**Kick-off: dispenser pump for oil bottles**

Workshops that top up gearboxes from gallon bottles spill oil and guess the amount. We want a hand-pressed plunger pump that screws onto the bottle and sends a fixed dose down a hose. We plan 500,000 a year.

**Bottle**
- 38-400 neck. Closure thread: root 37.2 to 37.8 mm, crest 35.05 to 35.65 mm, pitch 4.23 mm. Sealing face 9.45 to 10.05 mm from the closure's rim.
- Whatever enters the bottle passes a 25.4 mm bore.
- Bottles are 200 to 240 mm deep inside, measured from the neck's rim. One pump must suit them all.

**Use**
- 30 ml a full stroke, within 10%, without the user judging where to stop.
- Used upright. A slow stroke in light oil takes at most 60 N, and the head comes back up by itself.
- The outlet points any way without loosening the pump, and lies at least 70 mm from the bottle's axis.
- It takes soft hose of 9.5 mm bore and 12.7 mm outside. We pack a piece that reaches 100 mm past the outlet.
- At rest, nothing gets in or out round the plunger.

**Loads and life**
- An 80 N push, not always central.
- The same push with the hose blocked must neither burst the pump nor blow the hose off.
- 5,000 strokes in gear oil or cleaner, at 5 to 40 °C.

**Size and mass**
- At most 150 mm above the neck's rim.
- Packed with the plunger out: 450 mm long and 120 mm across at most.
- At most 75 g with its hose.

We are a dispensing and closures firm with moulding, blow moulding, extrusion, die cutting, spring winding, machining, welding, printing and automatic assembly. Outside suppliers cover standard seals, balls, fasteners, tube, wire and sheet.

**Design reasoning**

Heights below are from the screw cap's rim, up positive. The bottle's rim meets the gasket at 9.5 mm.

## Thirty millilitres through a 25.4 mm neck

The neck limits the cylinder, so bore and stroke come first. A 24 mm barrel leaves 0.7 mm a side in the neck. With walls of about 1 mm its bore is 22 mm, or 380 mm². A 78 mm stroke then sweeps 380 × 78 = 29.6 ml.

An 80 N push against a blocked outlet, less 10.5 N of spring, gives 69.5 / 380 = 0.18 MPa, or 1.8 bar. The user shouldn't have to judge the dose, so both ends of the stroke need solid stops.

| Choice | Taken | Alternative | Why it loses |
|---|---|---|---|
| Bore | 22 mm, 78 mm stroke | 16 mm, for a lighter push | Even 27 ml needs 27,000 / 201 = 134 mm of stroke. With this head the pump stands 191 mm above the neck; the limit is 150 |
| Bore | 22 mm | 23.4 mm, 70 mm stroke | With 1 mm walls the barrel is 25.4 mm and has no clearance in the neck |
| Barrel | Moulded PP | Aluminium tube, same size | 9.1 cm³ × 1.8 g/cm³ more density adds 16 g, which takes about 67 g past 75 g |
| Spring | Inside, under the piston | Round the stem, above the collar | The coils are open to grit and fingers |
| Valves | Glass balls on 45° seats | Rubber flaps | Rubber has to be matched to every oil and cleaner; glass doesn't swell. Balls need the pump upright, which the brief allows |

## One hollow plunger

The piston is pressed onto a hollow stem and the head snaps onto the stem's top. Oil rises through all three. The inlet ball sits in the barrel's narrow foot and the outlet ball high in the stem.

The whole plunger turns in its guide, so the spout points anywhere. The cap turns freely between the barrel's flange and a collar, so it can be tightened without turning the spout. Four lugs on the barrel catch 24 notches in the collar, so turning the head can't unscrew it.

## A lip that stays tight for 78 mm

The piston's lip is 22.25 mm across. An ordinary 0.5° draft would change the bore by 1.4 mm over the stroke, and the lip would leak or jam. The bore therefore tapers only 0.1 mm over its length, and the lip stays 0.22 to 0.28 mm tight. That asks for a long polished core, kept centred at its tip.

The lip faces down, so pressure spreads it. The skirt above it is 21.6 mm, at least 0.37 mm clear, which is room for 1.7% of swelling.

## Getting the head back up

The spring is 1.3 mm wire, 19 mm outside, with 12.5 active turns. Its rate is 70,000 × 1.3⁴ / (8 × 17.7³ × 12.5) = 0.36 N/mm. From 144 mm free it is held at 114.9 mm, which gives 10.5 N, and pressed to 36.9 mm, which gives 38.6 N. Its stress there is 1.105 × 8 × 38.6 × 17.7 / (π × 1.3³) = 875 MPa. That is high for 304 wire, so the spring is preset.

## Two stops, one of them a valve

At rest a cone on the piston's hub seats in the end of the wiper's sleeve. This is the top stop, and it shuts the air path. Once the plunger moves, air passes the 0.25 mm gap round the stem and enters the bottle by a 2 mm vent under the gasket.

At the bottom, the piston's web lands on a hollow insert on the barrel's floor, with the spring still 18 mm from solid. The insert's needle also limits the inlet ball's lift to 3.5 mm. A rib in the head does the same for the outlet ball. The smallest opening is the 4.4 mm hole under the outlet ball, 15 mm².

If someone pulls the head, a 14.4 mm ring on the stem meets the 13.5 mm guide after 0.5 mm, so the piston isn't pulled off.

## Palm, spout and hose

The pad is 44 × 48 mm. Three gussets tie it to the socket, whose end stands on the stem's shoulder. The spout's passage is formed by a straight core that draws out through the tip, so the tip turns down only 10°. The tip is 9.8 mm with a 10.5 mm barb, which makes the hose 0.3 and 1.0 mm tight.

That fit alone can't be trusted with a blocked hose. The tip therefore runs straight for 8 mm behind the barb, where a 7 mm steel clip goes round the hose. It slides on open, at 14 mm, and the user pinches its ear shut with pincers.

## Pieces at 500,000 a year

This volume pays for a mould for every shaped plastic piece.

| Piece | Material | Process | What it asks of the shape |
|---|---|---|---|
| Barrel | PP | Injection moulded, side jaws | Outer features between the jaws; nearly parallel bore |
| Bottom insert | PP | Injection moulded | Windows where core and cavity meet, so no slides |
| Piston | LDPE | Injection moulded | Seam and gate off the lip and cone |
| Stem | PP | Injection moulded, split lengthwise | Two core pins that meet under the ball seat |
| Wiper | HDPE | Injection moulded | Cored between plug and sleeve |
| Collar, screw cap | PP | Injection moulded | Shallow round threads that strip off the core |
| Head | PP | Injection moulded, spout slide and socket sleeve | Open underneath; sleeve draws first so the bead can strip |
| Spring | Stainless steel 304 | Coiled, stress relieved, preset | Closed ends |
| Gasket | Closed-cell PE foam | Die cut | Flat, 1 mm |
| Dip tube | LDPE | Extruded and cut | One even wall |
| Balls, 8 and 7 mm | Glass | Bought | Stock sizes |
| Hose, 130 mm | Soft PVC | Bought | Stock section |
| Hose clip, one ear | Stainless steel 304 | Bought | Straight tip behind the barb |

## Building from the barrel up

1. Drop the inlet ball, insert and spring into the barrel.
2. Press the piston onto the stem and guide both into the bore.
3. Drop the cap onto the flange.
4. Slide the wiper down the stem into the barrel's mouth, against the spring.
5. Screw the collar down until the ratchet clicks in.
6. Drop the outlet ball into the stem and snap on the head.
7. Push the gasket up to the flange, then push in the dip tube.
8. Test, and pack with the hose, its clip and a note on fitting them.

The lip passes the vent hole once, in step 4, so that hole's edge must be clean.

## Check against the brief

| Target | Verdict |
|---|---|
| 500,000 a year | Not shown yet: the processes suit it, but cavities, cycle times and assembly rate have to be worked out |
| Neck thread | Met as drawn; moulding to be tested. The thread follows the draft, so a crest of 35.65 mm half way along would be 35.72 at the lead-in, 0.07 over. It is 35.45 half way and 35.52 at the lead-in, which leaves 0.13 mm for scatter in moulding. The root is 37.72 there, 0.08 inside its limit. A deeper thread is harder to strip, so that needs a moulding trial |
| Sealing face | Met as drawn: 9.5 mm, against 9.45 to 10.05. Pulled down onto the flange, the cap gives 13.5 − 1.2 − 1.7 − 1 = 9.6 mm, and more as the foam yields; moulded heights to be measured |
| 25.4 mm bore | Met: 24 mm |
| Bottles 200 to 240 mm deep | Met: the barrel ends 168.5 mm below the neck's rim, the tube reaches 268 mm and is trimmed |
| 30 ml ± 10% | Met by swept volume: 29.6 ml |
| 60 N, slow stroke | To be tested: the spring takes 38.6 N, the rest is for drag and flow |
| Self return | To be tested. Drag and oil column are estimated at 4 to 5 N new, but up to 9.3 N with 1% of swelling, against 10.5 N. If the piston swells more in the real fluids, it needs a thinner lip or another plastic |
| Outlet any way, 70 mm out | Met: turns fully; centre of the tip's end at 81 mm |
| Hose 100 mm past the outlet | Met: about 115 mm, as 15 mm goes over the tip |
| Closed round the plunger at rest | To be tested: the cone seats under 10.5 N |
| 80 N, central | Met by calculation: about 8 MPa in the insert's rim and 11 in the barrel's wall at the ledge under it, where PP yields near 30; 80 / 28 mm² = 3 MPa on the piston's web, where LDPE yields near 9 |
| 80 N, off centre | To be tested: 80 × 24.5 / 109 mm³ = 18 MPa at the root of the head joint; pad and gussets need a load test |
| Blocked hose | To be tested: the barrel holds, at 0.18 × 11 / 0.975 = 2 MPa, but a push-on hose without a clip can come off and spray oil or cleaner. The pressure pushes it with 0.18 × 87 = 16 N. Pinched to 12.4 mm, the clip leaves (12.4 − 10.5) / 2 = 0.95 mm over the barb for a hose wall of 1.5 mm, which should lock the hose. Before release it needs a test at 1.8 bar and 40 °C |
| 5,000 strokes, fluids, 5 to 40 °C | To be tested |
| 150 mm above the neck | Met: 134.4 mm, at the top of the spout's tip |
| 450 × 120 mm packed | Met: 403 × 106 mm |
| 75 g | Met by estimate: about 67 g with hose and clip; to be weighed |

Some points stay open. The user fits the hose's clip, and could leave it off, so the hose could still blow off. It should be clipped on in assembly instead, once we have worked out how the pump then packs within 120 mm. The slender spring can lean on the bore; if that slows the return, the insert's cup needs ribs to guide it, placed between the windows so that these still mould without slides. The ring round the outlet ball is only 0.85 mm wide, so grit can lodge there; the dip tube needs a strainer, which isn't in the model yet. On its side the pump can leak through the spout, as the balls seat by weight, so the packed note must say to keep the bottle upright.

design.py (build123d, millimetres) builds the pieces and their assembly, and ends with product, the parts list, where each made piece names the folder of its shop programs. Its other words: bodies: what moves as one, the first standing still; joins: how the copies of a body hold; joints: a tree, each at 0 in the pose drawn; holds_by: the pair that keeps a setting, or hand, or load; lifted: off the floor for this move; flexible: thin and springy; stops: copies that meet at the end of a range; springs: their two ends; order: each copy with the way it comes from, and how far; show: about six seconds of the product at work; beside: lies by the product; yearly: how many are made in a year; spec: the ratings, loads, sizes and flows of such a product; lead: screwed in along its way.

FILE: design.py
"""Plunger pump, 30 ml a stroke, for a bottle with a 38-400 neck; with a loose hose and its clip."""
from math import radians, sqrt, tan

from build123d import *


# Each piece stands upright on its own z axis. Levels (_z) are heights above the cap's rim.
stroke = 78
wall, blend = 1.2, 0.3
draft_angle = 0.8
draft, pin_draft = tan(radians(draft_angle)), tan(radians(0.5))  # of walls and their threads, and of the long core pins
grip, play = 0.15, 0.3  # on the diameter: interference of tight fits, clearance of running fits
soft_grip = 0.3  # the same, where one piece is LDPE
crest_w, flank = 0.7, tan(radians(35))  # of the moulded threads

# Screw cap and gasket
cap_d, cap_h, cap_edge = 41, 13.5, 1.5
neck_root_d, neck_crest_d, neck_pitch = 37.65, 35.45, 4.23  # 38-400 closure thread, half way along it; the largest neck is 37.49 and 35.1
neck_thread_z, neck_turns = 2, 1.25
gasket_z, gasket_t, gasket_bore_d = 9.5, 1, 23.5  # 38-400 sealing face; the ring grips the barrel

# Barrel
barrel_d, shoulder_z = 24, -115.5
valve_d, valve_z, seat_z = 13.5, -122.5, -133
socket_d, socket_z, socket_end_z = 12, -141, -159
bore_d, bore_taper = 22, 0.1  # the piston's lip follows no more draft than this
floor_z, ledge = -114.5, 1.4
flange_d, flange_t, flange_z = 35, 1.7, gasket_z + gasket_t
journal_d, top_d, mouth_d, mouth_z = 27.8, 24.7, 22.6, 33.7
vent_d, vent_z = 2, 7
valve_bore_d, inlet_d, inlet_ball_d = 11, 5.2, 8
ball_lift, guide_ribs, seat_land = 3.5, 4, 0.7

# Collar, and its thread on the barrel
collar_d, collar_z, collar_h, collar_edge = 30, 13.9, 22.5, 1.2
flutes, flute_depth, flute_w = 60, 0.3, 1.1
collar_top, collar_bore_d, collar_thread = 1.5, 26.85, 0.65  # the deepest thread that strips off its core
thread_pitch, thread_depth, thread_z, thread_turns = 3, 0.7, 20, 3.5
lugs, lug_d, notches, notch_d, ratchet_h = 4, 27.7, 24, 27.9, 4  # a ratchet keeps the collar from unscrewing

# Stem and wiper
stem_d, seam_z, seam_edge = 13, 106, 0.15
stem_bore_d, catch_d, catch_gap = 10.4, 14.4, 0.5  # the catch ring meets the wiper if the head is pulled
gate_flat = 6.6  # a flat on that ring keeps the gate's stub off the wiper
spigot_d, spigot_bore_d, spigot_h = 11, 7, 16
bead, bead_h, bead_w, bead_ramp, groove_w = 0.25, 7, 0.5, 0.3, 0.9  # the head snaps on, and the taper above the bead seals
outlet_d, outlet_room_d, outlet_ball_d, outlet_ball_z = 4.4, 8.7, 7, 117
wiper_plug_h, wiper_bore_d, wiper_land = 5, 13.5, 1.5  # the bore passes the head's socket too, and lets the air in
sleeve_d, sleeve_bore_d, sleeve_seat = 17.5, 15.1, 0.5

# Piston, spring and bottom insert
piston_z, lip_h = -16, 5
lip_d, lip_t = 22.25, 0.7  # the flared lip seals
skirt_d, skirt_t = 21.6, 0.8  # the skirt only guides, and has room to swell in oil
web_z, web_bore_d, hub_d, hub_h = 2, 9.5, 16.2, 10
hub_cone, cone_slope = 0.7, 0.5  # at rest it seats in the wiper's sleeve: the top stop, which shuts the bottle's vent
spring_d, spring_coils = 19, 12.5
spring_wire, spring_free = 1.3, 144  # preset; 10.5 N at rest, 39 N pressed
guide_d, guide_h, deck_h, cup_d = 15.8, 5, 12.5, 12.6
needle_d, windows, window_angle = 2, 4, 55
rim_d, rim_t = 20.9, 1.6  # the rim carries the bottom stop, and leaves room for the gate's stub in the bore

# Head: x runs along the spout, heights (_h) are above the pad's rim
head_z, head_h, head_wall, head_draft, head_edge = 128, 14, 1.4, 2, 2.1
pad_front, pad_widest, pad_rear = 19.5, 2, -24.5
pad_front_w, pad_w, pad_rear_w, pad_corner = 42, 48, 32, 2.8
crown_r, fall_x, rear_h = 110, -4, 7
spout_root_w, spout_end_w, spout_end, spout_rise = 22, 11, 65.8, 7.5
pipe_d, pipe_h = 8.6, 10.3
rib_t, rib_front = 1.1, 1  # a rib in the socket stops the outlet ball
gusset_t, gusset_root_h, gusset_tip_h = 0.9, 5, 9  # they carry the palm's force from the pad's rear and sides to the socket
channel_steps = [(52, 12), (58, 8.5)]  # end and ceiling of the hollow beside the pipe
passage_w, passage_t, passage_h = 6.4, 5.2, 9.5  # an oval, at the spout's end
tip_d, tip_h, tip_fairing, tip_bore_d = 9.8, 11, 14, 7.4
tip_bend_r, tip_angle = 17, 10  # turned down no further than lets the passage's straight core draw out
barb_d, barb_l, barb_lead_d = 10.5, 4, 9.2  # tip and barb grip a hose of 3/8 inch bore
tip_l = 8  # the straight length behind the barb, which takes the hose's clip

# Dip tube and hose
tube_d, tube_wall, tube_end_z, tube_slant = 9, 1, -257, 20
tube_seat, ring = 14, 0.1  # the socket's tight length, and the ring that bites into the tube
hose_d, hose_bore_d, hose_bend_r, hose_angle = 12.7, 9.5, 230, 32.5  # 3/8 x 1/2 inch hose
clip_d, clip_w, clip_t, clip_ear_w, clip_ear_h = 14, 7, 0.6, 8, 3  # open, it slides over the hose where the barb swells it

# What follows from these
inlet_seat_z = seat_z - (valve_bore_d - inlet_d) / 2
inlet_ball_z = inlet_seat_z - inlet_d / 2 + inlet_ball_d / sqrt(2)
outlet_seat_z = outlet_ball_z + outlet_d / 2 - outlet_ball_d / sqrt(2)
foot_z, stem_top_z = web_z + wall, seam_z + spigot_h
hub_top_z, catch_z = foot_z + hub_h, mouth_z - wiper_land - catch_gap
spring_z = floor_z + rim_t
spring_fitted = web_z - spring_z
tube_l = socket_z - tube_end_z
spout_plane = Plane.YZ.offset(spout_end)
bend_axis = Axis((spout_end, 0, tip_h - tip_bend_r), (0, 1, 0))
barb_plane = Plane(Pos(bend_axis.position) * Rot(0, tip_angle, 0) * Pos(tip_l, 0, tip_bend_r) * Plane.YZ.location)


def turned(*points, angle=360):
    """A body of revolution about z, from points (diameter, height) or (diameter, height, corner radius)."""
    with BuildPart() as body:
        with BuildSketch(Plane.XZ) as profile:
            Polygon(*[(p[0] / 2, p[1]) for p in points], align=None)
            for d, z, radius in (p for p in points if len(p) == 3):
                fillet(profile.vertices().sort_by_distance((d / 2, z))[0], radius)
        revolve(axis=Axis.Z, revolution_arc=angle)
    return body.part


def taper(d, z, crest, ramp):
    """Profile points of the head's joint, upward from z, with a waist: the socket's ramped bead, or the spigot's square groove."""
    points = [(0, 0.5), (0, bead_h - 0.8), (bead, bead_h), (bead, bead_h + crest), (0, bead_h + crest + ramp), (0, spigot_h - 1)]
    return [(d - 2 * (draft * along + sunk), z + along) for sunk, along in points]


def coned(d, rise):
    """The diameter of a threaded wall, so much higher than where it is d."""
    return d - 2 * draft * rise


def ridge(root_d, crest_d, z, pitch, turns):
    """A right-hand thread with a round crest, rooted in the drafted wall that carries it; the diameters hold at its start."""
    foot_r = root_d / 2 + (0.3 if root_d > crest_d else -0.3)
    foot_w = crest_w + 2 * abs(foot_r - crest_d / 2) * flank
    with BuildPart() as thread:
        with BuildLine():
            Helix(pitch, pitch * turns, root_d / 2, center=(0, 0, z), cone_angle=-draft_angle)
        with BuildSketch(Plane.XZ) as section:
            Polygon((foot_r, z - foot_w / 2), (crest_d / 2, z - crest_w / 2), (crest_d / 2, z + crest_w / 2), (foot_r, z + foot_w / 2), align=None)
            fillet(section.vertices().filter_by(lambda v: abs(v.X - foot_r) > 0.1), 0.4)
        sweep(is_frenet=True)
    return thread.part


def ratchet(root_d, crest_d, count, z):
    """Saw teeth, whose steep faces meet when the collar is turned back: the barrel's lugs, or the collar's notches."""
    ramp_end = Vector(root_d / 2, 0).rotate(Axis.Z, 360 / notches - 1)
    with BuildPart() as teeth:
        with BuildSketch(Plane.XY.offset(z)):
            with PolarLocations(0, count):
                Polygon((root_d / 2, 0), (crest_d / 2, 0), (crest_d / 2, 0.4), (ramp_end.X, ramp_end.Y), align=None)
        extrude(amount=ratchet_h, taper=draft_angle)
    return teeth.part


def ball_guides(ball_d, room_d, z, top):
    """Ribs that keep a ball over its seat; the liquid passes between them."""
    with BuildPart() as ribs:
        with BuildSketch(Plane.XY.offset(z)):
            with PolarLocations((ball_d + play) / 2, guide_ribs, start_angle=45):
                Rectangle((room_d - ball_d) / 2 + 0.5, 1, align=(Align.MIN, Align.CENTER))
        extrude(amount=top - z, taper=0.6)
    return ribs.part


def barrel_rooms():
    """From above: mouth, bore, ledge, cone, valve room and 45 degree seat. From below: the dip tube's socket."""
    meet, ring_z = inlet_seat_z - seat_land, socket_z - tube_seat
    floor_d, entry_d = tube_d - soft_grip - pin_draft * tube_seat, tube_d - soft_grip + pin_draft * tube_seat
    upper = turned((0, mouth_z), (mouth_d + 0.6, mouth_z), (mouth_d, mouth_z - 0.6), (mouth_d - 0.4, cap_h), (bore_d + bore_taper / 2, flange_z),
                   (bore_d - bore_taper / 2, floor_z), (bore_d - 2 * ledge, floor_z), (valve_bore_d + 0.2, valve_z + 0.5), (valve_bore_d, seat_z),
                   (inlet_d, inlet_seat_z), (inlet_d, meet), (0, meet))
    lower = turned((0, meet), (tube_d - tube_wall - 0.2, meet, 0.8), (tube_d - tube_wall, socket_z), (floor_d, socket_z), (entry_d, ring_z + 0.6),
                   (entry_d - 2 * ring, ring_z + 0.3), (tube_d + 0.3, ring_z - 1), (tube_d + 0.5, socket_end_z), (0, socket_end_z))
    return [upper - ball_guides(inlet_ball_d, valve_bore_d, inlet_seat_z, valve_z), lower]


def make_barrel():
    root_d = coned(top_d, thread_z - mouth_z)
    with BuildPart() as barrel:
        add(turned((0, mouth_z), (top_d, mouth_z), (coned(top_d, cap_h - mouth_z), cap_h, blend), (journal_d, cap_h), (journal_d, flange_z + flange_t),
                   (flange_d, flange_z + flange_t - 0.15), (flange_d, flange_z + 0.15), (barrel_d, flange_z), (barrel_d, shoulder_z, 2),
                   (valve_d, valve_z, 2), (valve_d, seat_z), (socket_d, seat_z - 3), (socket_d, socket_end_z), (0, socket_end_z)))
        add(ridge(root_d, root_d + 2 * thread_depth, thread_z, thread_pitch, thread_turns))
        add(ratchet(top_d, lug_d, lugs, cap_h))
        add(barrel_rooms(), mode=Mode.SUBTRACT)
        with BuildSketch(Plane.XZ):  # vent
            with Locations((0, vent_z)):
                Circle(vent_d / 2)
        extrude(amount=barrel_d, mode=Mode.SUBTRACT)
    return barrel.part


def make_cap():
    under, hole_d, half = cap_h - wall, journal_d + play, neck_pitch * neck_turns / 2
    root_d = coned(neck_root_d, -half)
    with BuildPart() as cap:
        add(turned((neck_root_d + 1, 0), (cap_d, 0), (cap_d - 2 * draft * cap_h, cap_h, cap_edge), (hole_d, cap_h), (hole_d, under),
                   (coned(root_d, under - neck_thread_z), under, 2 * blend), (coned(root_d, 0.6 - neck_thread_z), 0.6)))
        add(ridge(root_d, coned(neck_crest_d, -half), neck_thread_z, neck_pitch, neck_turns))
    return cap.part


def make_gasket():
    with BuildPart() as gasket:
        with BuildSketch():
            Circle(flange_d / 2)
            Circle(gasket_bore_d / 2, mode=Mode.SUBTRACT)
        extrude(amount=gasket_t)
    return gasket.part


def make_collar():
    under, lean, hole_d = collar_h - collar_top, draft * collar_h, wiper_bore_d + play
    overlap = thread_depth + collar_thread - (collar_bore_d - coned(top_d, collar_z - mouth_z)) / 2
    start = thread_z + thread_pitch - crest_w - flank * overlap - collar_z  # its ridge bears on the underside of the barrel's
    root_d = coned(collar_bore_d, start)
    with BuildPart() as flute:
        with BuildSketch(Plane.XY.offset(1)):
            with Locations(((collar_d + lean) / 2 - flute_depth, 0)):
                Polygon((0, 0), (2 * flute_depth, -flute_w), (2 * flute_depth, flute_w), align=None)
        extrude(amount=collar_h, dir=(-draft, 0, 1))
    with BuildPart() as collar:
        add(turned((collar_bore_d + 0.1, 0), (collar_d + lean, 0), (collar_d - lean, collar_h, collar_edge), (hole_d, collar_h),
                   (hole_d, under), (coned(collar_bore_d, under), under, 2 * blend), (coned(root_d, -1.5), start - 1.5)), rotation=(0, 0, 100))
        with PolarLocations(0, flutes):
            add(flute.part, mode=Mode.SUBTRACT)
        add(ridge(root_d, root_d - 2 * collar_thread, start, thread_pitch, thread_turns - 1))
        add(ratchet(collar_bore_d - play, notch_d, notches, 0), rotation=(0, 0, -0.5), mode=Mode.SUBTRACT)
    return collar.part


def make_wiper():
    plug_d, guide = mouth_d + grip, wiper_bore_d
    seat_top = hub_top_z - cone_slope * (hub_cone - (hub_d - sleeve_bore_d) / 2) - mouth_z
    end = seat_top - cone_slope * sleeve_seat
    with BuildPart() as wiper:
        add(turned((guide + 0.6, wall), (top_d, wall), (top_d, 0), (plug_d, 0, 0.1), (plug_d - 0.1, 0.6 - wiper_plug_h),
                   (plug_d - 0.8, -wiper_plug_h), (plug_d - 2 * wall + 0.2, -wiper_plug_h), (plug_d - 2 * wall, 0, 2 * blend),
                   (sleeve_d + 0.4, 0, 2 * blend), (sleeve_d, end), (sleeve_bore_d + 2 * sleeve_seat, end), (sleeve_bore_d, seat_top),
                   (sleeve_bore_d - 0.4, -wiper_land), (guide, -wiper_land), (guide, wall - 0.4)))
    return wiper.part


def stem_rooms():
    """From above: the outlet ball's room and 45 degree seat. From below: the long bore, which narrows under the spigot."""
    meet, cone_top, neck_z = outlet_seat_z - seat_land, outlet_seat_z + (outlet_room_d - outlet_d) / 2, seam_z - 3
    upper = turned((0, stem_top_z), (outlet_room_d + 0.1, stem_top_z), (outlet_room_d, cone_top), (outlet_d, outlet_seat_z), (outlet_d, meet), (0, meet))
    lower = turned((0, foot_z), (stem_bore_d, foot_z), (stem_bore_d - 2 * pin_draft * (neck_z - foot_z), neck_z),
                   (spigot_bore_d, seam_z - 1), (spigot_bore_d - 0.2, meet, 0.8), (0, meet))
    return [upper - ball_guides(outlet_ball_d, outlet_room_d, outlet_seat_z, stem_top_z - 0.5), lower]


def make_stem():
    with BuildPart() as stem:
        add(turned((0, stem_top_z), (spigot_d - 1, stem_top_z), *taper(spigot_d, seam_z, groove_w, 0)[::-1], (spigot_d, seam_z, blend),
                   (stem_d - 2 * seam_edge, seam_z), (stem_d, seam_z - 2 * seam_edge),
                   (stem_d, catch_z), (catch_d, catch_z), (catch_d, catch_z - wall), (stem_d, catch_z - 2 * wall),
                   (stem_d, hub_top_z), (stem_d - 2 * draft * (hub_h - 1), foot_z + 1), (stem_d - 0.8, foot_z), (0, foot_z)))
        split(bisect_by=Plane.YZ.offset(gate_flat), keep=Keep.BOTTOM)
        add(stem_rooms(), mode=Mode.SUBTRACT)
    return stem.part


def make_piston():
    web, foot, top = web_z - piston_z, foot_z - piston_z, hub_top_z - piston_z
    waist_d, hub_bore_d = skirt_d - 0.3, stem_d - soft_grip
    with BuildPart() as piston:
        add(turned((lip_d - 2 * lip_t, 0), (lip_d, 0), (skirt_d, lip_h), (waist_d, foot, 0.8), (hub_d + 0.2, foot, 2 * blend),
                   (hub_d, top - cone_slope * hub_cone), (hub_d - 2 * hub_cone, top), (hub_bore_d, top), (hub_bore_d - 2 * draft * hub_h, foot),
                   (web_bore_d, foot), (web_bore_d, web), (waist_d - 2 * skirt_t, web, blend), (skirt_d - 2 * skirt_t, lip_h)))
    return piston.part


def make_spring():
    with BuildPart() as spring:
        with BuildSketch():
            Circle(spring_d / 2)
            Circle(spring_d / 2 - spring_wire, mode=Mode.SUBTRACT)
        extrude(amount=spring_fitted)
    return spring.part


def make_insert():
    top, tip = web_z - stroke - floor_z, inlet_ball_z + inlet_ball_d / 2 + ball_lift - floor_z
    ring_d = guide_d - 2 * wall
    with BuildPart() as insert:
        add(turned((0, tip), (needle_d, tip), (needle_d + 0.4, deck_h, blend), (cup_d - 2 * wall, deck_h), (ring_d, guide_h), (ring_d + 0.2, 0),
                   (rim_d, 0), (rim_d, rim_t), (guide_d, rim_t, blend), (guide_d - 0.1, guide_h), (cup_d, deck_h), (cup_d - 0.5, top),
                   (cup_d - 2 * wall + 0.3, top), (cup_d - 2 * wall - 0.2, deck_h + wall, 2 * blend), (0, deck_h + wall)))
        with PolarLocations(0, windows):
            add(turned((cup_d / 2, guide_h), (bore_d, guide_h), (bore_d, deck_h), (cup_d / 2, deck_h), angle=window_angle), mode=Mode.SUBTRACT)
    return insert.part


def spout_half(x):
    """Half the spout's width at x, at the level of the rim."""
    return (spout_root_w + (spout_end_w - spout_root_w) * (x - pad_front) / (spout_end - pad_front)) / 2


def pad_body(inset):
    """The crowned pad with its spout; with an inset, the room under the pad."""
    front, rear, top, far = pad_front - inset, pad_rear + inset, head_h - inset, spout_end + 5
    axis_z, heel = head_h - crown_r, (pad_rear - 1, rear_h - 1.3 * inset)
    with BuildPart() as crown:
        with BuildSketch(Plane.XZ):
            with BuildLine():
                Polyline(heel, (heel[0], axis_z), (far + 1, axis_z), (far + 1, top), (fall_x, top))
                TangentArc((fall_x, top), heel, tangent=(-1, 0))
            make_face()
        crown_axis = Axis((0, 0, axis_z), (1, 0, 0))
        revolve(axis=crown_axis, revolution_arc=60)
    with BuildPart() as body:
        with BuildSketch() as plan:
            with BuildLine():
                ThreePointArc((front, pad_front_w / 2 - inset), (pad_widest, pad_w / 2 - inset), (rear, pad_rear_w / 2 - inset))
                Line((rear, pad_rear_w / 2 - inset), (rear, 0))
                nose = [(front, 0)] if inset else [(front, spout_half(front)), (far, spout_half(far)), (far, 0)]
                Polyline((front, pad_front_w / 2 - inset), *nose)
                mirror(about=Plane.XZ)
            make_face()
            fillet(plan.vertices().filter_by(lambda v: abs(v.Y) > 1), pad_corner - inset)
        extrude(amount=head_h + 1, taper=head_draft)
        add(crown.part.rotate(crown_axis, -30), mode=Mode.INTERSECT)
        roof = body.faces().filter_by(lambda f: f.bounding_box().min.Z > 1)
        sides = body.faces().filter_by(lambda f: f.bounding_box().min.Z < 1)
        fillet([e for e in roof.edges() if e in sides.edges()], head_edge - inset)
    return body.part


def head_bores():
    """The socket, round the rib that stops the outlet ball; and the spout's passage, which widens for its core and flares at the mouth."""
    mouth, roof, rib_end = seam_z - head_z, passage_h + passage_t / 2, outlet_ball_z + outlet_ball_d / 2 + ball_lift - head_z
    with BuildPart() as socket:
        add(turned((0, mouth), (spigot_d + 2 * blend, mouth), *taper(spigot_d - grip, mouth, bead_w, bead_ramp),
                   (spigot_d - 1, roof, blend), (0, roof)), rotation=(0, 0, 180))
        with BuildSketch(Plane.XY.offset(rib_end)):
            with Locations((rib_front, 0)):
                Rectangle(stem_d, rib_t, align=(Align.MAX, Align.CENTER))
        extrude(amount=head_h - rib_end, taper=-0.5, mode=Mode.SUBTRACT)
    with BuildPart() as passage:
        for along in (stem_d / 4 - spout_end, tip_l + 3 * barb_l):
            with BuildSketch(spout_plane.offset(along)), Locations((0, passage_h)):
                Ellipse(passage_w / 2 + pin_draft * along, passage_t / 2 + pin_draft * along)
        loft()
        with Locations(barb_plane):
            add(turned((0, 0), (tip_bore_d - 2 * barb_l * tan(radians(tip_angle)), 0), (tip_bore_d, barb_l), (0, barb_l)))
    return [socket.part, passage.part]


def spout_tip():
    """The turned-down tip: a fairing out of the spout, the bend, the clip's straight length, and the hose's barb."""
    with BuildPart() as tip:
        with BuildSketch(spout_plane):
            with Locations((0, tip_h)):
                Circle(tip_d / 2)
        revolve(axis=bend_axis, revolution_arc=tip_angle)
        with Locations(spout_plane * Pos(0, tip_h)):
            add(turned((0, -tip_fairing), (tip_d / 2, -tip_fairing), (tip_d, 0), (0, 0)))
        with Locations(barb_plane):
            add(turned((0, -tip_l), (tip_d, -tip_l), (tip_d, 0), (barb_d, 0.15), (barb_lead_d, barb_l), (0, barb_l)))
    return tip.part

def make_head():
    mouth, root = seam_z - head_z, pad_front - 4
    with BuildPart() as gusset:
        for x, h in ((stem_d / 2 - 1, gusset_root_h), (-pad_rear, gusset_tip_h)):
            with BuildSketch(Plane.YZ.offset(x)):
                half = gusset_t / 2 + pin_draft * (head_h - h)
                Polygon((-gusset_t / 2, h), (gusset_t / 2, h), (half, head_h), (-half, head_h), align=None)
        loft()
    with BuildPart() as hollow:
        add(pad_body(head_wall))
        for end, ceiling in channel_steps:  # the spout is open underneath
            with BuildSketch():
                near, far = spout_half(root) - wall, spout_half(end) - wall
                Polygon((root, -near), (end, -far), (end, far), (root, near), align=None)
            extrude(amount=ceiling, taper=head_draft)
        with BuildSketch(Plane.YZ):  # the pipe hangs from the roof
            Polygon((-pipe_d / 2, pipe_h), (pipe_d / 2, pipe_h), (pipe_d / 2 + 0.1, head_h), (-pipe_d / 2 - 0.1, head_h), align=None)
        extrude(amount=spout_end, mode=Mode.SUBTRACT)
        with PolarLocations(0, 3, start_angle=90, angular_range=270):
            add(gusset.part, mode=Mode.SUBTRACT)
    with BuildPart() as head:
        add(pad_body(0))
        with BuildSketch(Plane.XZ):  # the spout's rising lower edge, and its end
            Polygon((pad_front + pad_corner, 0), (2 * spout_end, 0), (2 * spout_end, 2 * head_h), (spout_end, 2 * head_h), (spout_end, spout_rise), align=None)
        extrude(amount=pad_w, both=True, mode=Mode.SUBTRACT)
        add(hollow.part, mode=Mode.SUBTRACT)
        with BuildSketch(Plane.YZ * Pos(0, pipe_h)):  # the pipe's round underside
            Circle(pipe_d / 2)
            split(bisect_by=Plane.XZ)
        extrude(amount=spout_end)
        add(spout_tip())
        add(turned((0, mouth), (stem_d - 2 * seam_edge, mouth), (stem_d, mouth + 2 * seam_edge), (stem_d + 0.7, head_h - 1), (0, head_h - 1)))
        add(head_bores(), mode=Mode.SUBTRACT)
    return head.part


def make_dip_tube():
    with BuildPart() as tube:
        with BuildSketch():
            Circle(tube_d / 2)
            Circle(tube_d / 2 - tube_wall, mode=Mode.SUBTRACT)
        extrude(amount=-tube_l - tube_d)
        split(bisect_by=Plane(origin=(0, 0, -tube_l), z_dir=(-tan(radians(tube_slant)), 0, 1)), keep=Keep.TOP)
    return tube.part

def make_hose():
    with BuildPart() as hose:
        with BuildSketch(Plane.YZ):
            Circle(hose_d / 2)
            Circle(hose_bore_d / 2, mode=Mode.SUBTRACT)
        revolve(axis=Axis((0, -hose_bend_r, 0), (0, 0, -1)), revolution_arc=hose_angle)
    return hose.part


def make_clip():
    with BuildPart() as clip:
        with BuildSketch():
            with Locations((clip_d / 2, 0)):  # the ear
                Rectangle(2 * clip_ear_h, clip_ear_w)
                Rectangle(2 * (clip_ear_h - clip_t), clip_ear_w - 2 * clip_t, mode=Mode.SUBTRACT)
            Circle(clip_d / 2 + clip_t)
            Circle(clip_d / 2, mode=Mode.SUBTRACT)
        extrude(amount=clip_w)
    return clip.part


def make_ball(d):
    with BuildPart() as ball:
        Sphere(d / 2)
    return ball.part


lie_tilt, lie_roll = 3.6, 17.9
pose = Pos(0, 0, cap_d / 2) * Rot(0, lie_tilt, 0) * Rot(lie_roll, 0, 0) * Plane(origin=(0, 0, 0), x_dir=(0, -1, 0), z_dir=(-1, 0, 0)).location
hose_place = Location((-21, -57.3, hose_d / 2), (0, 0, 14))
clip_place = Location((130, -50, 0))
up, down = list(Plane(pose).z_dir), list(-Plane(pose).z_dir)


def level(z, x=0):
    return pose * Pos(x, 0, z)


def point(z, x=0):
    return list(level(z, x).position)


if __name__ == "__main__":
    assembly = Compound(children=[
        level(0) * make_barrel(),  # Barrel-1
        level(inlet_ball_z) * make_ball(inlet_ball_d),  # Inlet ball-1
        level(floor_z) * make_insert(),  # Bottom insert-1
        level(spring_z) * make_spring(),  # Spring-1
        level(piston_z) * make_piston(),  # Piston-1
        level(0) * make_stem(),  # Stem-1
        level(0) * make_cap(),  # Screw cap-1
        level(mouth_z) * make_wiper(),  # Wiper-1
        level(collar_z) * make_collar(),  # Collar-1
        level(outlet_ball_z) * make_ball(outlet_ball_d),  # Outlet ball-1
        level(head_z) * make_head(),  # Head-1
        level(gasket_z) * make_gasket(),  # Gasket-1
        level(socket_z) * Rot(0, 0, -45) * make_dip_tube(),  # Dip tube-1
        hose_place * make_hose(),  # Hose-1
        clip_place * make_clip(),  # Hose clip-1
    ])

white, natural = "white plastic", "clear"  # natural PP is milky and translucent
inlet_point, outlet_point = point(tube_end_z + 4), point(head_z + barb_plane.origin.Z, barb_plane.origin.X)
one_dose = [
    {"move": {"outlet": ball_lift}, "seconds": 0.2},
    {"move": {"push.slide": stroke}, "seconds": 1},
    {"move": {"outlet": 0, "inlet": ball_lift}, "seconds": 0.2},
    {"move": {"push.slide": 0}, "seconds": 1},
    {"move": {"inlet": 0}, "seconds": 0.2},
]
product = {
    "name": "Plunger dispenser pump for oil bottles",
    "yearly": 500000,
    "pieces": {
        "Barrel": {"folder": "barrel", "material": "PP", "finish": natural},
        "Bottom insert": {"folder": "insert", "material": "PP", "finish": natural},
        "Spring": {"folder": "spring", "material": "stainless steel 304", "finish": "stainless steel"},
        "Piston": {"folder": "piston", "material": "LDPE", "finish": white, "flexible": True},  # only its lip flexes in use
        "Stem": {"folder": "stem", "material": "PP", "finish": white},
        "Screw cap": {"folder": "cap", "material": "PP", "finish": white},
        "Wiper": {"folder": "wiper", "material": "HDPE", "finish": white},  # a guide, with an air gap round the stem that the piston shuts at rest
        "Collar": {"folder": "collar", "material": "PP", "finish": white},
        "Head": {"folder": "head", "material": "PP", "finish": white},
        "Gasket": {"folder": "gasket", "material": "foam", "finish": white},  # closed-cell PE foam
        "Dip tube": {"folder": "dip_tube", "material": "LDPE", "finish": "#c4c4c4 plastic", "flexible": True},  # natural and translucent
        "Inlet ball": {"bought": f"glass valve ball {inlet_ball_d} mm", "material": "glass", "finish": "clear", "grams": 0.7},
        "Outlet ball": {"bought": f"glass valve ball {outlet_ball_d} mm", "material": "glass", "finish": "clear", "grams": 0.5},
        "Hose": {"bought": f"soft PVC hose {hose_bore_d} x {hose_d}", "material": "PVC", "finish": "#6a6676 plastic", "flexible": True, "grams": 9},  # tinted and clear
        "Hose clip": {"bought": f"one-ear hose clip {clip_d} x {clip_w} mm", "material": "stainless steel 304", "finish": "stainless steel", "grams": 2},
    },
    "bodies": {
        "barrel": ["Barrel-1"],  # with the collar, which holds by its moulded thread and clamps the wiper
        "plunger": ["Piston-1", "Stem-1", "Head-1"],
        "cap": ["Screw cap-1"],
        "inlet ball": ["Inlet ball-1"],
        "outlet ball": ["Outlet ball-1"],
    },
    "joins": [  # the first four are tight tapers that seal; the gasket is only stretched on
        ["Piston-1", "Stem-1", "press"],
        ["Head-1", "Stem-1", "snap"],
        ["Wiper-1", "Barrel-1", "press"],
        ["Dip tube-1", "Barrel-1", "press"],
        ["Gasket-1", "Barrel-1", "press"],
        ["Collar-1", "Barrel-1", "snap"],  # the ratchet, which clicks in over the last turn
    ],
    "joints": [
        # The pump works upright on a bottle; there the cap is screwed tight and clamps flange and gasket
        {"name": "push", "type": "turn-slide", "on": "barrel", "moves": "plunger", "at": point(0), "axis": down, "range": [0, stroke], "lifted": True},
        {"name": "cap", "type": "hinge", "on": "barrel", "moves": "cap", "at": point(cap_h), "axis": down, "lifted": True},
        # The balls are loose between their ribs: the liquid lifts them, and they seat by their weight when upright
        {"name": "inlet", "type": "slide", "on": "barrel", "moves": "inlet ball", "at": point(inlet_ball_z), "axis": up, "range": [0, ball_lift], "holds_by": "load"},
        {"name": "outlet", "type": "slide", "on": "plunger", "moves": "outlet ball", "at": point(outlet_ball_z), "axis": up, "range": [0, ball_lift], "holds_by": "load"},
    ],
    "stops": [
        {"joint": "push.slide", "at": 0, "between": ["Piston-1", "Wiper-1"]},
        {"joint": "push.slide", "at": stroke, "between": ["Piston-1", "Bottom insert-1"]},
        {"joint": "inlet", "at": 0, "between": ["Inlet ball-1", "Barrel-1"]},
        {"joint": "inlet", "at": ball_lift, "between": ["Inlet ball-1", "Bottom insert-1"]},
        {"joint": "outlet", "at": 0, "between": ["Outlet ball-1", "Stem-1"]},
        {"joint": "outlet", "at": ball_lift, "between": ["Outlet ball-1", "Head-1"]},
    ],
    "springs": [{"copy": "Spring-1", "from": ["barrel", point(spring_z)], "to": ["plunger", point(web_z)]}],
    "order": [
        {"put": ["Barrel-1"]},
        {"put": ["Inlet ball-1"], "from": up, "travel": 180},
        {"put": ["Bottom insert-1"], "from": up, "travel": 170},
        {"put": ["Spring-1"], "from": up, "travel": 155},  # it goes in at its free length, and the plunger compresses it
        {"group": "plunger", "steps": [{"put": ["Stem-1"]}, {"put": ["Piston-1"], "from": down, "travel": 20}]},
        {"put": ["@plunger"], "from": up, "travel": 60},
        {"put": ["Screw cap-1"], "from": up, "travel": 125},
        {"put": ["Wiper-1"], "from": up, "travel": 110},
        {"put": ["Collar-1"], "from": up, "travel": 110, "lead": thread_pitch, "at": point(collar_z)},  # slid down the stem, then screwed on
        {"put": ["Outlet ball-1"], "from": up, "travel": 20},
        {"put": ["Head-1"], "from": up, "travel": 25},
        {"put": ["Gasket-1"], "from": down, "travel": 175},
        {"put": ["Dip tube-1"], "from": down, "travel": 25},
        {"put": ["Hose-1"], "from": [0, 0, 1], "travel": 40},
        {"put": ["Hose clip-1"], "from": [0, 0, 1], "travel": 40},
    ],
    "show": [{"move": {"push.turn": -lie_roll}, "seconds": 0.4}, *one_dose, *one_dose, {"move": {"push.turn": 0}, "seconds": 0.4}],
    "beside": ["Hose-1", "Hose clip-1"],  # packed loose; in use the hose is pushed over the spout's tip and clipped behind the barb
    "spec": {
        "size": [400, None, None],
        "grams": 67,
        "loads": [{"on": "Head-1", "newtons": 80, "way": down, "at": point(head_z + head_h)}, {"in": "Barrel-1", "bar": 2}],
        "flows": [{"of": "oil", "bar": 2, "in": inlet_point, "out": outlet_point, "bore": 4,
                   "open": {"inlet": ball_lift, "outlet": ball_lift}, "shut": {"inlet": 0, "outlet": 0}}],
    },
}
